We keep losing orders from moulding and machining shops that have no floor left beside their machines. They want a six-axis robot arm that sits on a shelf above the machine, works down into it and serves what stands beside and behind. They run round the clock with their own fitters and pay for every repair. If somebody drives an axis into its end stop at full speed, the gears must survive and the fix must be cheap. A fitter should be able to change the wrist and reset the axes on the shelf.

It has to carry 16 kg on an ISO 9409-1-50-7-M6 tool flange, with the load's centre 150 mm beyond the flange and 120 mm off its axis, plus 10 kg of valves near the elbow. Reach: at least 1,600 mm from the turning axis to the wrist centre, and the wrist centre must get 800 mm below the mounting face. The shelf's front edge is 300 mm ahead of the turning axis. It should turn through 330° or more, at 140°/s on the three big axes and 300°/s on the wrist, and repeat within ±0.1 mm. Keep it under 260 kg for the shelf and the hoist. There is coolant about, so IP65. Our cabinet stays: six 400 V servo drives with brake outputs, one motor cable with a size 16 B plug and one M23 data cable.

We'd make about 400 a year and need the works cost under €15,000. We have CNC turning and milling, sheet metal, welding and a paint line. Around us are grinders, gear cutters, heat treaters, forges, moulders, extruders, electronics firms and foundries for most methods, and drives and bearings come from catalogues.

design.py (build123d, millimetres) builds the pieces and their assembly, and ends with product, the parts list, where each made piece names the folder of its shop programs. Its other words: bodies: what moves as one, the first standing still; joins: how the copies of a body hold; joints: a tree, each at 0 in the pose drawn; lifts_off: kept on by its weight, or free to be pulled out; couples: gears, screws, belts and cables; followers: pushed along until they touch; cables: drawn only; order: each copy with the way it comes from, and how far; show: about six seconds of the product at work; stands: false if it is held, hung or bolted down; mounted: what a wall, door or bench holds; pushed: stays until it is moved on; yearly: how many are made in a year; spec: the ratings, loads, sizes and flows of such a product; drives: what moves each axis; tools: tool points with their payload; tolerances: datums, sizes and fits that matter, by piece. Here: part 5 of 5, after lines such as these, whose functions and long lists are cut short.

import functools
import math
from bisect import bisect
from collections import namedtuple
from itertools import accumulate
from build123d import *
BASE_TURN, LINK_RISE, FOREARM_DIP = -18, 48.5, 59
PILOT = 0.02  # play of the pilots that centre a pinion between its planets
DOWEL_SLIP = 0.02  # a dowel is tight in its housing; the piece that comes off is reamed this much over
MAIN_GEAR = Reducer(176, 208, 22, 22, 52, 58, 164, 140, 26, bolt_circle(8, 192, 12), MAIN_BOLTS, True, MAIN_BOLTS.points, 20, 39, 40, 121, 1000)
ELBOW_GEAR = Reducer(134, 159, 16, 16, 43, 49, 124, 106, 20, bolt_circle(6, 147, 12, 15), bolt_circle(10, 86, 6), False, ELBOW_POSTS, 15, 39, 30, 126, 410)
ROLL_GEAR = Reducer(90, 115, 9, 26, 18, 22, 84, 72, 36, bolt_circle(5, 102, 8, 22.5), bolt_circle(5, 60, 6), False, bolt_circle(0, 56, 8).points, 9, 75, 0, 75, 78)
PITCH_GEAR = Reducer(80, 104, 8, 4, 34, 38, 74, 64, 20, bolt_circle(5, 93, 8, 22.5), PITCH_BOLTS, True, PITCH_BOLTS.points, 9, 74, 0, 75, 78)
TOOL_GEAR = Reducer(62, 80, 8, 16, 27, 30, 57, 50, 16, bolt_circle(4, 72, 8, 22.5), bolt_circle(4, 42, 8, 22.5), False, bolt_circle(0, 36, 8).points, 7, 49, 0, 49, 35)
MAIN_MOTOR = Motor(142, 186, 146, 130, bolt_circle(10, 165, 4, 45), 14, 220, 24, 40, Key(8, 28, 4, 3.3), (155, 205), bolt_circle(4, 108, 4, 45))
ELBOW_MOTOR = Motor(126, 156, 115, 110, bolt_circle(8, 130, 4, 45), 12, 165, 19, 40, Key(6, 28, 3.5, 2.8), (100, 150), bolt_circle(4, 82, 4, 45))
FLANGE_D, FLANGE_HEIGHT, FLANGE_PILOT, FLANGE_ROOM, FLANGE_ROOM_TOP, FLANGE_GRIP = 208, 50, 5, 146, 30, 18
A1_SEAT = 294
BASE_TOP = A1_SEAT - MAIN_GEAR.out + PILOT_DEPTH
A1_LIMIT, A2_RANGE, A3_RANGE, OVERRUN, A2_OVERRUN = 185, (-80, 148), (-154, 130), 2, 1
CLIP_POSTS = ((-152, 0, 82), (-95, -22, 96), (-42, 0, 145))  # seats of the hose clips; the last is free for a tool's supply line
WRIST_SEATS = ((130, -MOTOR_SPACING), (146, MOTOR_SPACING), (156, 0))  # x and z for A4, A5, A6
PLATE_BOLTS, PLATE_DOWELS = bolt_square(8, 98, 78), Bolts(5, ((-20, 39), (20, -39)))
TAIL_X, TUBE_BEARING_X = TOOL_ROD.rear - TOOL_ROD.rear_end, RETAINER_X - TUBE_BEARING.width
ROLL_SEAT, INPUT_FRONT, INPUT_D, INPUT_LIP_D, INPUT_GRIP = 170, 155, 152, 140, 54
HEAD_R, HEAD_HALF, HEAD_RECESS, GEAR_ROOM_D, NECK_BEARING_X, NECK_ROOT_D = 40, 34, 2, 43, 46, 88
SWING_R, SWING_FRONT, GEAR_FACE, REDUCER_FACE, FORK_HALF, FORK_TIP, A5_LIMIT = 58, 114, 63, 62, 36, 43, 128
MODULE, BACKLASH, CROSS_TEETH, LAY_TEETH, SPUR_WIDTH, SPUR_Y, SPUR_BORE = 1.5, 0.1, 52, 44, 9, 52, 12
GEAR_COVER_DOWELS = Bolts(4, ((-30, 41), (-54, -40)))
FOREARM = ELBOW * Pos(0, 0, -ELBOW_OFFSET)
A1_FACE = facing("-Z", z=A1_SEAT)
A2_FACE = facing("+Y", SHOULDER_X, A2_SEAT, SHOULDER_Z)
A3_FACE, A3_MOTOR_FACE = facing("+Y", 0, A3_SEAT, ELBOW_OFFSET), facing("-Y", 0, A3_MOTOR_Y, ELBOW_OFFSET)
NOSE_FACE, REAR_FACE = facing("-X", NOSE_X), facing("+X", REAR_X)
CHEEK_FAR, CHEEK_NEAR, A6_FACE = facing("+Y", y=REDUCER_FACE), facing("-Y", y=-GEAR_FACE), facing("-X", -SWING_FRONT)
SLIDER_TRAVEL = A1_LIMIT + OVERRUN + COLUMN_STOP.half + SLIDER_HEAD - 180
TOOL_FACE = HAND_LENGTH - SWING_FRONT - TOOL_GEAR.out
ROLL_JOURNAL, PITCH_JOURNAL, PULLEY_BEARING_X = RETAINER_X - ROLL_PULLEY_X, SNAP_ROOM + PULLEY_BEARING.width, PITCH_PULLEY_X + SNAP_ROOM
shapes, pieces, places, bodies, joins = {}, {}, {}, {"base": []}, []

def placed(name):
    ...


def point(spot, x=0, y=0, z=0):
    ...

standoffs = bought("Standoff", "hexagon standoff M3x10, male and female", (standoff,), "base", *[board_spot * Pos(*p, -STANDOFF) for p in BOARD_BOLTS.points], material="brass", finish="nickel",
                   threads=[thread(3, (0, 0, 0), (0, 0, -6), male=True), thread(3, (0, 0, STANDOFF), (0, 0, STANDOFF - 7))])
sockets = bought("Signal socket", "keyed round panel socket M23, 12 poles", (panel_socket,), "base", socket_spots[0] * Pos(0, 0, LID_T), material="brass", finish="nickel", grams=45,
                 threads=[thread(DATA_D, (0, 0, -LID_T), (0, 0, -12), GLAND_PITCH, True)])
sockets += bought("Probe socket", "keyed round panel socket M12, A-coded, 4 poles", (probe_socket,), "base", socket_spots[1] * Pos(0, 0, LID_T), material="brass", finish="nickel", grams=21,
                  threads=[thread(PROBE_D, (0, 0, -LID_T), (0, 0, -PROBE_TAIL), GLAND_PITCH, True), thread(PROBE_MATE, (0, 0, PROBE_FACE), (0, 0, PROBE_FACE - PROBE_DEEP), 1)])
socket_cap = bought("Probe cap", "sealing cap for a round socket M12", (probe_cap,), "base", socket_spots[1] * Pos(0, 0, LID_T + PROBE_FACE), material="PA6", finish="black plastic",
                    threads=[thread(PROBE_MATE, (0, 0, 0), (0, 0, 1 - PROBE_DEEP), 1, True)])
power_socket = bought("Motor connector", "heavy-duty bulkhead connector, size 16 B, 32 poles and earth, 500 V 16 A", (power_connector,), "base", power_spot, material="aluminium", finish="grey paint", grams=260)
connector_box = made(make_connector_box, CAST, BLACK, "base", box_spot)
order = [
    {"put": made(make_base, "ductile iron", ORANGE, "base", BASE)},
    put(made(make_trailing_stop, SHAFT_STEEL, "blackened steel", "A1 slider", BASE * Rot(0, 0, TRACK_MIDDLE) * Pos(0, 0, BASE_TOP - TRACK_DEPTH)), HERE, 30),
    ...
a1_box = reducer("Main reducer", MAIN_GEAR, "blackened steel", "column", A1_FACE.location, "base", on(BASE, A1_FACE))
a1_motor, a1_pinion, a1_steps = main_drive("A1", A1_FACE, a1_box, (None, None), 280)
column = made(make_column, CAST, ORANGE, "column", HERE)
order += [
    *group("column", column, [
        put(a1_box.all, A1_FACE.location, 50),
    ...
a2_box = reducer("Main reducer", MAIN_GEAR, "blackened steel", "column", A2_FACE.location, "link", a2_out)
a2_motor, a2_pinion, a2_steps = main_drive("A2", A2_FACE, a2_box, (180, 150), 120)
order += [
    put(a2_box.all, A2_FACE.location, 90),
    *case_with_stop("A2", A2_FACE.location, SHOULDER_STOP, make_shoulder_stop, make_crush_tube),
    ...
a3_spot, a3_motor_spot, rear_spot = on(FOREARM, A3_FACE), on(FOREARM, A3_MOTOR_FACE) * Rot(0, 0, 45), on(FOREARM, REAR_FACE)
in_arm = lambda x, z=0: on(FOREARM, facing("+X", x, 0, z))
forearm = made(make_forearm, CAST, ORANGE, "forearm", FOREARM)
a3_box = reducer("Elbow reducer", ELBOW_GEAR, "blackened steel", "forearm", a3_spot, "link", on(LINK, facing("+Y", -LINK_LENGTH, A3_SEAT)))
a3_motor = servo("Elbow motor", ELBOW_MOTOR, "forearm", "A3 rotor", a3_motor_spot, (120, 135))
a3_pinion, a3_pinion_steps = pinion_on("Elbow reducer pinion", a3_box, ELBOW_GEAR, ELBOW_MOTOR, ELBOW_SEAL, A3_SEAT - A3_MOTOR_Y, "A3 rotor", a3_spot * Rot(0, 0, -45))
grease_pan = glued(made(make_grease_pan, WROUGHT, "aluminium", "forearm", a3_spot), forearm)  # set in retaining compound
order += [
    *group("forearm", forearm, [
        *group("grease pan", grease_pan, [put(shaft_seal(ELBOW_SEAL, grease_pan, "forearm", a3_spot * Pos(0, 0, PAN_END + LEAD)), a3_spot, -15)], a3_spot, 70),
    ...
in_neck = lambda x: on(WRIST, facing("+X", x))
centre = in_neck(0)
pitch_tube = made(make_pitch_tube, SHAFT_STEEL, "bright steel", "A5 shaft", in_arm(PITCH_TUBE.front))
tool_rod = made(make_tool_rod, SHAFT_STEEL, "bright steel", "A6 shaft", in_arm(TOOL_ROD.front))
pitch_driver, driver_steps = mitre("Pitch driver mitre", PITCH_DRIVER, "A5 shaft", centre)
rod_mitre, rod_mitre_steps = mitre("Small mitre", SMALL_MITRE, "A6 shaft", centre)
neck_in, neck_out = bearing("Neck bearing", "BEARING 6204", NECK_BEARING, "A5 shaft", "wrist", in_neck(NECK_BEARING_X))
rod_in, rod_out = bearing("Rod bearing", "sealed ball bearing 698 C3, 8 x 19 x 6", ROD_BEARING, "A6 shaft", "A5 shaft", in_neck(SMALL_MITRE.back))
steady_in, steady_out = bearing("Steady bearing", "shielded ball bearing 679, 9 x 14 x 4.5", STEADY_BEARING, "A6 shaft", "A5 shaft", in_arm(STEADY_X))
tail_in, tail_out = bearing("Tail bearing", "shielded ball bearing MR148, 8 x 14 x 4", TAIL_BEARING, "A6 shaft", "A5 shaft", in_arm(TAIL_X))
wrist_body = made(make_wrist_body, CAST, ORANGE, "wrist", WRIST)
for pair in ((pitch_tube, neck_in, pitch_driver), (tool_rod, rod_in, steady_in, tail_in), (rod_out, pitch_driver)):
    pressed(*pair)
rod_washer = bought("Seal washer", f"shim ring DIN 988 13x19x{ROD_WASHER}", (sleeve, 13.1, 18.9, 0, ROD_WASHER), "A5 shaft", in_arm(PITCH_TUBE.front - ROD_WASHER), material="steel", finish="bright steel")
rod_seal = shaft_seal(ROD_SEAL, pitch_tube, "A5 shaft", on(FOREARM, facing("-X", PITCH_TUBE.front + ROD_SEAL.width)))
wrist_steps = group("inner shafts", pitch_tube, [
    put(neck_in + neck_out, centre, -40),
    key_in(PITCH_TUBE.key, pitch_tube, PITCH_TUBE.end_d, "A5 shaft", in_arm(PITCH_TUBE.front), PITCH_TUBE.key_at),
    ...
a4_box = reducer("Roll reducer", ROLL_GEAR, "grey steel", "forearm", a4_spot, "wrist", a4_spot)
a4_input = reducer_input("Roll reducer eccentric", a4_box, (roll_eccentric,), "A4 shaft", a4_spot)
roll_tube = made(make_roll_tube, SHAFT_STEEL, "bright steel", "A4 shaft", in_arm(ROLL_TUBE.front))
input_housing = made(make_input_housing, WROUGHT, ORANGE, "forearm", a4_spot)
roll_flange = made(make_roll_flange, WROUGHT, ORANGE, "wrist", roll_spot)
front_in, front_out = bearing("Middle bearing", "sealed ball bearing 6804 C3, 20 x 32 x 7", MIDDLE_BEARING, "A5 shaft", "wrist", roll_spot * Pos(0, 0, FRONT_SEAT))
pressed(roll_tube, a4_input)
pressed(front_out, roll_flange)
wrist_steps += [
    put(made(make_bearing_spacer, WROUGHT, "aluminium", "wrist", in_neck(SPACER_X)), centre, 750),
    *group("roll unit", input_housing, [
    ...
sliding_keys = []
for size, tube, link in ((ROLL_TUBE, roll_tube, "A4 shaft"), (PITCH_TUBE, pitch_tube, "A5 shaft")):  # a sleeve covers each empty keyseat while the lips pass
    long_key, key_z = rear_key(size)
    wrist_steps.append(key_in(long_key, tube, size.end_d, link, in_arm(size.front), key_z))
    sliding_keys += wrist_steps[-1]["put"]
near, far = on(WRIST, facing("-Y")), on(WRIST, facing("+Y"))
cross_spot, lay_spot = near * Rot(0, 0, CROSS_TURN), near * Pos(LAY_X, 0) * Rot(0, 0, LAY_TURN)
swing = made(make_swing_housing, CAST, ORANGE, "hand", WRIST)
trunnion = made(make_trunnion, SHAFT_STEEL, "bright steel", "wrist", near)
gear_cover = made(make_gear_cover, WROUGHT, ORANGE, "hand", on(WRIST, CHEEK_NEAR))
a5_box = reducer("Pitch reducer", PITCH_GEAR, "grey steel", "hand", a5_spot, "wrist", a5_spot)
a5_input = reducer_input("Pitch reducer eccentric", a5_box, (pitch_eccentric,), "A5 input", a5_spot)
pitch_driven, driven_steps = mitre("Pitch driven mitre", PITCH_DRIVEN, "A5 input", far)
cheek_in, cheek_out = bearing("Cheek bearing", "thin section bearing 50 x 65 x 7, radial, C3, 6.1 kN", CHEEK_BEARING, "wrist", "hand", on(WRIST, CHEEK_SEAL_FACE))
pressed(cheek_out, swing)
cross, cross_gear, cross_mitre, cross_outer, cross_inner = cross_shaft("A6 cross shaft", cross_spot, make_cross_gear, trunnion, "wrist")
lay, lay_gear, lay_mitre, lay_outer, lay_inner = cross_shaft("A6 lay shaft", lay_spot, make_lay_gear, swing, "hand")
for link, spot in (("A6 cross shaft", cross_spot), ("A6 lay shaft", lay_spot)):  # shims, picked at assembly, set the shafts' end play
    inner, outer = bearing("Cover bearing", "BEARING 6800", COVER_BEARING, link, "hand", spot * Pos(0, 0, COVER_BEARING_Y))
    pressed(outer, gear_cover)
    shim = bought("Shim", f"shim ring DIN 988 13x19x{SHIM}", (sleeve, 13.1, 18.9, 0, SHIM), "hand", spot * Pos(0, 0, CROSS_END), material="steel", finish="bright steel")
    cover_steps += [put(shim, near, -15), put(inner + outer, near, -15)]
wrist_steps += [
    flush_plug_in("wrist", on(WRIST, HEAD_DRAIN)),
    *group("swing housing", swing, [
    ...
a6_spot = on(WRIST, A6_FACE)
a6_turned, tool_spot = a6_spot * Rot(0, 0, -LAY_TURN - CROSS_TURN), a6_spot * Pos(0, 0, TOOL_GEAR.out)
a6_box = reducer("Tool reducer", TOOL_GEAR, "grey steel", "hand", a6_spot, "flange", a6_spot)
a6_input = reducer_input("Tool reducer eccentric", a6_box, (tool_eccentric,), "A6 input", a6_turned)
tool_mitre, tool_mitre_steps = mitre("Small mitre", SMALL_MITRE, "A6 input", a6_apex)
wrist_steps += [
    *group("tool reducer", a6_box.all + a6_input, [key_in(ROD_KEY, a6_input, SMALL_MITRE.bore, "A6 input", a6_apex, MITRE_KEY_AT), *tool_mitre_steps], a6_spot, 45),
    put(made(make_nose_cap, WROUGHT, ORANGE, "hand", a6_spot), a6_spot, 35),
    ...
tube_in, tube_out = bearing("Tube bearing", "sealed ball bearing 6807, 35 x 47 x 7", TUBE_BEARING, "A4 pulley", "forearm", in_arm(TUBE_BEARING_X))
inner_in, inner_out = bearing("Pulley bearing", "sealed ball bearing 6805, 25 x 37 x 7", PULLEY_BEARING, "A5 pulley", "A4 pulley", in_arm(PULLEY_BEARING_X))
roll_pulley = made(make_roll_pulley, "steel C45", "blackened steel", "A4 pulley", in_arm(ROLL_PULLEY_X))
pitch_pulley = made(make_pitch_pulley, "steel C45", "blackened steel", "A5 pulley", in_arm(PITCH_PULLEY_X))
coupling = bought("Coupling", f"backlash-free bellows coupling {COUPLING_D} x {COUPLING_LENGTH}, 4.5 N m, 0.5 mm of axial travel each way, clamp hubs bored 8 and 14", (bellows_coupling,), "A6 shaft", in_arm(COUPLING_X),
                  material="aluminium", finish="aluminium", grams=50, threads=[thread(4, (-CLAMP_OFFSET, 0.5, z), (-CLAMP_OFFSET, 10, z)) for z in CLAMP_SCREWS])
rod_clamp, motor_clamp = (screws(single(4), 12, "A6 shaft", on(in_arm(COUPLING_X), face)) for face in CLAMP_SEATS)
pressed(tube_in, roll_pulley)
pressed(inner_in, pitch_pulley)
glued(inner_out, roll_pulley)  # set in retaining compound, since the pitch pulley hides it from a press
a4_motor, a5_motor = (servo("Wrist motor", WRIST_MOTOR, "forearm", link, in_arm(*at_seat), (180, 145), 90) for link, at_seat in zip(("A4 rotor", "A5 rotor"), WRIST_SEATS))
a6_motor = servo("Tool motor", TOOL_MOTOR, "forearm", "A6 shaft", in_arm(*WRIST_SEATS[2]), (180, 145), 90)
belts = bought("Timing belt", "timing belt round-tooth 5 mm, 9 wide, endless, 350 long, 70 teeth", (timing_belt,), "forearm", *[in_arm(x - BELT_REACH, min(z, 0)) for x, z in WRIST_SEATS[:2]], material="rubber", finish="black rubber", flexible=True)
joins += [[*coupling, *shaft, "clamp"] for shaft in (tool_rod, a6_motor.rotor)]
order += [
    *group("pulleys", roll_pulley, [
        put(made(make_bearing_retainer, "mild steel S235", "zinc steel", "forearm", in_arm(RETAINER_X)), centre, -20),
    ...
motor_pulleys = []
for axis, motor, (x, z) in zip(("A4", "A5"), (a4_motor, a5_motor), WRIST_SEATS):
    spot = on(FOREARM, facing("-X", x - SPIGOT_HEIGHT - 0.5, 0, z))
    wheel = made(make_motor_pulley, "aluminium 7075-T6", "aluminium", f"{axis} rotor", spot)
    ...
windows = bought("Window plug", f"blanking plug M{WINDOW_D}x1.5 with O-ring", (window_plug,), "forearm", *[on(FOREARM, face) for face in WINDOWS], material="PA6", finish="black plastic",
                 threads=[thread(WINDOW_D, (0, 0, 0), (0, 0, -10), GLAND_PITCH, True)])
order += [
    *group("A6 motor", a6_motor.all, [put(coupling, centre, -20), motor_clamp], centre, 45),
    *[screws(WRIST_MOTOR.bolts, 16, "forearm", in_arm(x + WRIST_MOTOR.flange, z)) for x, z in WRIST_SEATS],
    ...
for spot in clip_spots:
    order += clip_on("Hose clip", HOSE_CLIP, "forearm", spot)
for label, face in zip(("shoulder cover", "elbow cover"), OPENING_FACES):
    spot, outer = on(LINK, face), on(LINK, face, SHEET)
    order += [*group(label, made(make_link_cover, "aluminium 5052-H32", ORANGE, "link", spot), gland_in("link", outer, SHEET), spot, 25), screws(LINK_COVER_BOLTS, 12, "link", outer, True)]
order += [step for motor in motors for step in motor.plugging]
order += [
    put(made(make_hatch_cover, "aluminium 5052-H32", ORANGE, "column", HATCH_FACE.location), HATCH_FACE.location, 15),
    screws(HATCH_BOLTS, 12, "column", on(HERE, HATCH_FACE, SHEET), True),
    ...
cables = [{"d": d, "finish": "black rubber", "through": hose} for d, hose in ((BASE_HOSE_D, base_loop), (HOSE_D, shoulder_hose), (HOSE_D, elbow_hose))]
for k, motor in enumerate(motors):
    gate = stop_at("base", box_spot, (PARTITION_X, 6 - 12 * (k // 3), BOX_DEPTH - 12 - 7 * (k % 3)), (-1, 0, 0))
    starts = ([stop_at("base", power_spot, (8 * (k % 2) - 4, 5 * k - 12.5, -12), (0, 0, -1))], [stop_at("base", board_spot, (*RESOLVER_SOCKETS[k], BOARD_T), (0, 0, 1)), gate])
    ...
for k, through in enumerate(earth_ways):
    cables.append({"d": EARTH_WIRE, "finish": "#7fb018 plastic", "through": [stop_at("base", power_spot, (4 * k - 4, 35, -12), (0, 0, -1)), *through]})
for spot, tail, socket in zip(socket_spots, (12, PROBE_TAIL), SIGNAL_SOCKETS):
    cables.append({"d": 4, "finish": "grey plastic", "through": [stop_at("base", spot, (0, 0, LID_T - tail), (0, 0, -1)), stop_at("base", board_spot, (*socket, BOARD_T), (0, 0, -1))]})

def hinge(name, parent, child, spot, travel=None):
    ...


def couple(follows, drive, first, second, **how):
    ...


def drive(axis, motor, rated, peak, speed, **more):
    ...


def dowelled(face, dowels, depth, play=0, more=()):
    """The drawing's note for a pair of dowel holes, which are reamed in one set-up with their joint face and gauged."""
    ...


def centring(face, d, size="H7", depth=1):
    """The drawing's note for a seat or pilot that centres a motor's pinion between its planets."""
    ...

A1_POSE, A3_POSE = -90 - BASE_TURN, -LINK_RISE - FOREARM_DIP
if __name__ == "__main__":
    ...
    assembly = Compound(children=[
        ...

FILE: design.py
        *placed("Screw M8x70"),  # Screw M8x70
        *placed("Dowel 5x16"),  # Dowel 5x16
        *placed("Motor plate"),  # Motor plate
        *placed("Screw M8x30"),  # Screw M8x30
        *placed("Motor pulley"),  # Motor pulley
        *placed("Window plug"),  # Window plug
        *placed("Screw M5x16"),  # Screw M5x16
        *placed("Hose clip"),  # Hose clip
        *placed("Link cover"),  # Link cover
        *placed("Button screw M5x12"),  # Button screw M5x12
        *placed("Hatch cover"),  # Hatch cover
        *placed("Box gasket"),  # Box gasket
        *placed("Connector plate"),  # Connector plate
        *placed("Lock nut M20"),  # Lock nut M20
        *placed("Lock nut M16"),  # Lock nut M16
        *placed("Button screw M4x16"),  # Button screw M4x16
    ])

product = {
    "name": "Six-axis industrial robot, 16 kg, shelf version",
    "yearly": 400,
    "pieces": pieces,
    "bodies": bodies,
    "joins": joins,
    "joints": [
        hinge("A1", "base", "column", Pos(0, 0, A1_SEAT), (-A1_LIMIT - A1_POSE, A1_LIMIT - A1_POSE)),
        hinge("A2", "column", "link", A2_FACE.location, [a - LINK_RISE for a in A2_RANGE]),
        hinge("A3", "link", "forearm", a3_spot, [a - A3_POSE for a in A3_RANGE]),
        hinge("A4", "forearm", "wrist", in_neck(ROLL_SEAT), (-350, 350)),
        hinge("A5", "wrist", "hand", far, (-A5_LIMIT, A5_LIMIT)),
        hinge("A6", "hand", "flange", a6_spot, (-350, 350)),
        hinge("A1 slider", "base", "A1 slider", Pos(0, 0, BASE_TOP), (-SLIDER_TRAVEL, SLIDER_TRAVEL)) | {"lifts_off": True},  # it slides in a curved track
        hinge("A1 rotor", "column", "A1 rotor", A1_FACE.location),
        hinge("A2 rotor", "column", "A2 rotor", A2_FACE.location),
        hinge("A3 rotor", "forearm", "A3 rotor", a3_motor_spot),
        hinge("A4 shaft", "forearm", "A4 shaft", in_neck(ROLL_SEAT)),
        hinge("A4 pulley", "forearm", "A4 pulley", in_arm(TUBE_BEARING_X)),
        hinge("A4 rotor", "forearm", "A4 rotor", in_arm(*WRIST_SEATS[0])),
        hinge("A5 input", "wrist", "A5 input", far),
        hinge("A5 shaft", "wrist", "A5 shaft", in_neck(NECK_BEARING_X)),  # the A5 and A6 motors make up for A4's turn, which the couples leave out
        hinge("A5 pulley", "wrist", "A5 pulley", in_arm(PULLEY_BEARING_X)),  # it runs in the A4 pulley, and its angle counts from the wrist like its tube's
        hinge("A5 rotor", "forearm", "A5 rotor", in_arm(*WRIST_SEATS[1])),
        hinge("A6 input", "hand", "A6 input", a6_spot),
        hinge("A6 lay shaft", "hand", "A6 lay shaft", lay_spot),
        hinge("A6 cross shaft", "hand", "A6 cross shaft", near),
        hinge("A6 shaft", "wrist", "A6 shaft", centre),  # it runs in the A5 shaft and in its motor's bearings
    ],
    "couples": [
        couple("A1 rotor", "A1", a1_pinion, a1_box.all[-1:], ratio=MAIN_GEAR.ratio, unit=True),
        couple("A2 rotor", "A2", a2_pinion, a2_box.all[-1:], ratio=MAIN_GEAR.ratio, unit=True),
        couple("A3 rotor", "A3", a3_pinion, a3_box.all[-1:], ratio=ELBOW_GEAR.ratio, unit=True),
        couple("A4 shaft", "A4", a4_input, a4_box.carrier, ratio=-ROLL_GEAR.ratio, unit=True),
        couple("A4 pulley", "A4 shaft", roll_pulley, sliding_keys[:1], ratio=1),  # each pulley drives its tube by the key on which that slides
        couple("A4 rotor", "A4 pulley", motor_pulleys[:1], roll_pulley, belt=belts[0]),
        couple("A5 input", "A5", a5_input, a5_box.case, ratio=PITCH_GEAR.ratio, unit=True),
        couple("A5 shaft", "A5 input", pitch_driver, pitch_driven, ratio=-1),
        couple("A5 pulley", "A5 shaft", pitch_pulley, sliding_keys[1:], ratio=1),
        couple("A5 rotor", "A5 pulley", motor_pulleys[1:], pitch_pulley, belt=belts[1]),
        couple("A6 input", "A6", a6_input, a6_box.carrier, ratio=-TOOL_GEAR.ratio, unit=True),
        couple("A6 lay shaft", "A6 input", lay_mitre, tool_mitre, ratio=-1),
        couple("A6 cross shaft", "A6 lay shaft", cross_gear, lay_gear, ratio=-LAY_TEETH / CROSS_TEETH),
        couple("A6 shaft", "A6 cross shaft", rod_mitre, cross_mitre, ratio=-1),
    ],
    "followers": [{"joint": "A1 slider", "between": ["Trailing stop-1", "Column crush tube-1", "Column crush tube-2"], "pushed": True}],
    "drives": [
        drive("A1", a1_motor, 1000, 2000, 156),
        drive("A2", a2_motor, 1000, 2000, 156),
        drive("A3", a3_motor, 410, 1000, 156),
        drive("A4", a4_motor, 78, 150, 330),
        drive("A5", a5_motor, 78, 150, 330) | {"with": "A4"},
        drive("A6", a6_motor, 35, 70, 615) | {"with": "A4"},  # it turns with A5 too, since the small mitres roll on each other
    ],
    "tools": [{"on": "Tool flange-1", "at": point(tool_spot, z=TOOL_FACE), "payload_kg": 16}],
    "tolerances": {
        "Swing housing": dowelled(CHEEK_NEAR, GEAR_COVER_DOWELS, -2), "Gear cover": dowelled(Plane.XY, GEAR_COVER_DOWELS, 2, DOWEL_SLIP),
        "Forearm": dowelled(REAR_FACE, PLATE_DOWELS, -2, more=[centring(A3_FACE, ELBOW_GEAR.body), centring(A3_MOTOR_FACE, ELBOW_MOTOR.spigot)]),
        "Motor plate": dowelled(Plane.XY, PLATE_DOWELS, 2, DOWEL_SLIP),
        "Column": {"features": [centring(face, MAIN_GEAR.body) for face in (A1_FACE, A2_FACE)]},
        "Motor flange": {"features": [
            centring(Plane.XY.offset(FLANGE_HEIGHT), MAIN_MOTOR.spigot),
            *[centring(Plane.XY, MAIN_GEAR.body - PILOT, "h7", depth) for depth in (1, FLANGE_PILOT - 1)]]}},  # a land on each side of the O-ring
    "cables": cables,
    "order": order,
    "show": [
        {"move": {"A2": 35, "A3": 15, "A5": -70}, "seconds": 1.2},
        {"move": {"A1": 100, "A4": 90, "A6": 180}, "seconds": 1.4},
        {"move": {"A2": 5, "A3": 25, "A4": 0, "A5": -60}, "seconds": 1},
        {"move": {"A2": 45, "A3": 50, "A5": 75, "A6": -90}, "seconds": 1.2},
        {"move": {"A1": 0, "A2": 0, "A3": 0, "A5": 0, "A6": 0}, "seconds": 1.6},
    ],
    "stands": False,
    "mounted": ["Base-1"],
    "spec": {
        "grams": 235000, "volts": 400, "mates": [["Tool flange-1", "PCD 50"]],
        "loads": [{"on": "Tool flange-1", "newtons": 157, "way": [0, 0, -1], "at": point(tool_spot, 120, 0, TOOL_FACE + 150)}, {"on": "Forearm-1", "newtons": 98, "way": [0, 0, -1], "at": point(FOREARM, *CLIP_POSTS[1])}]},
}
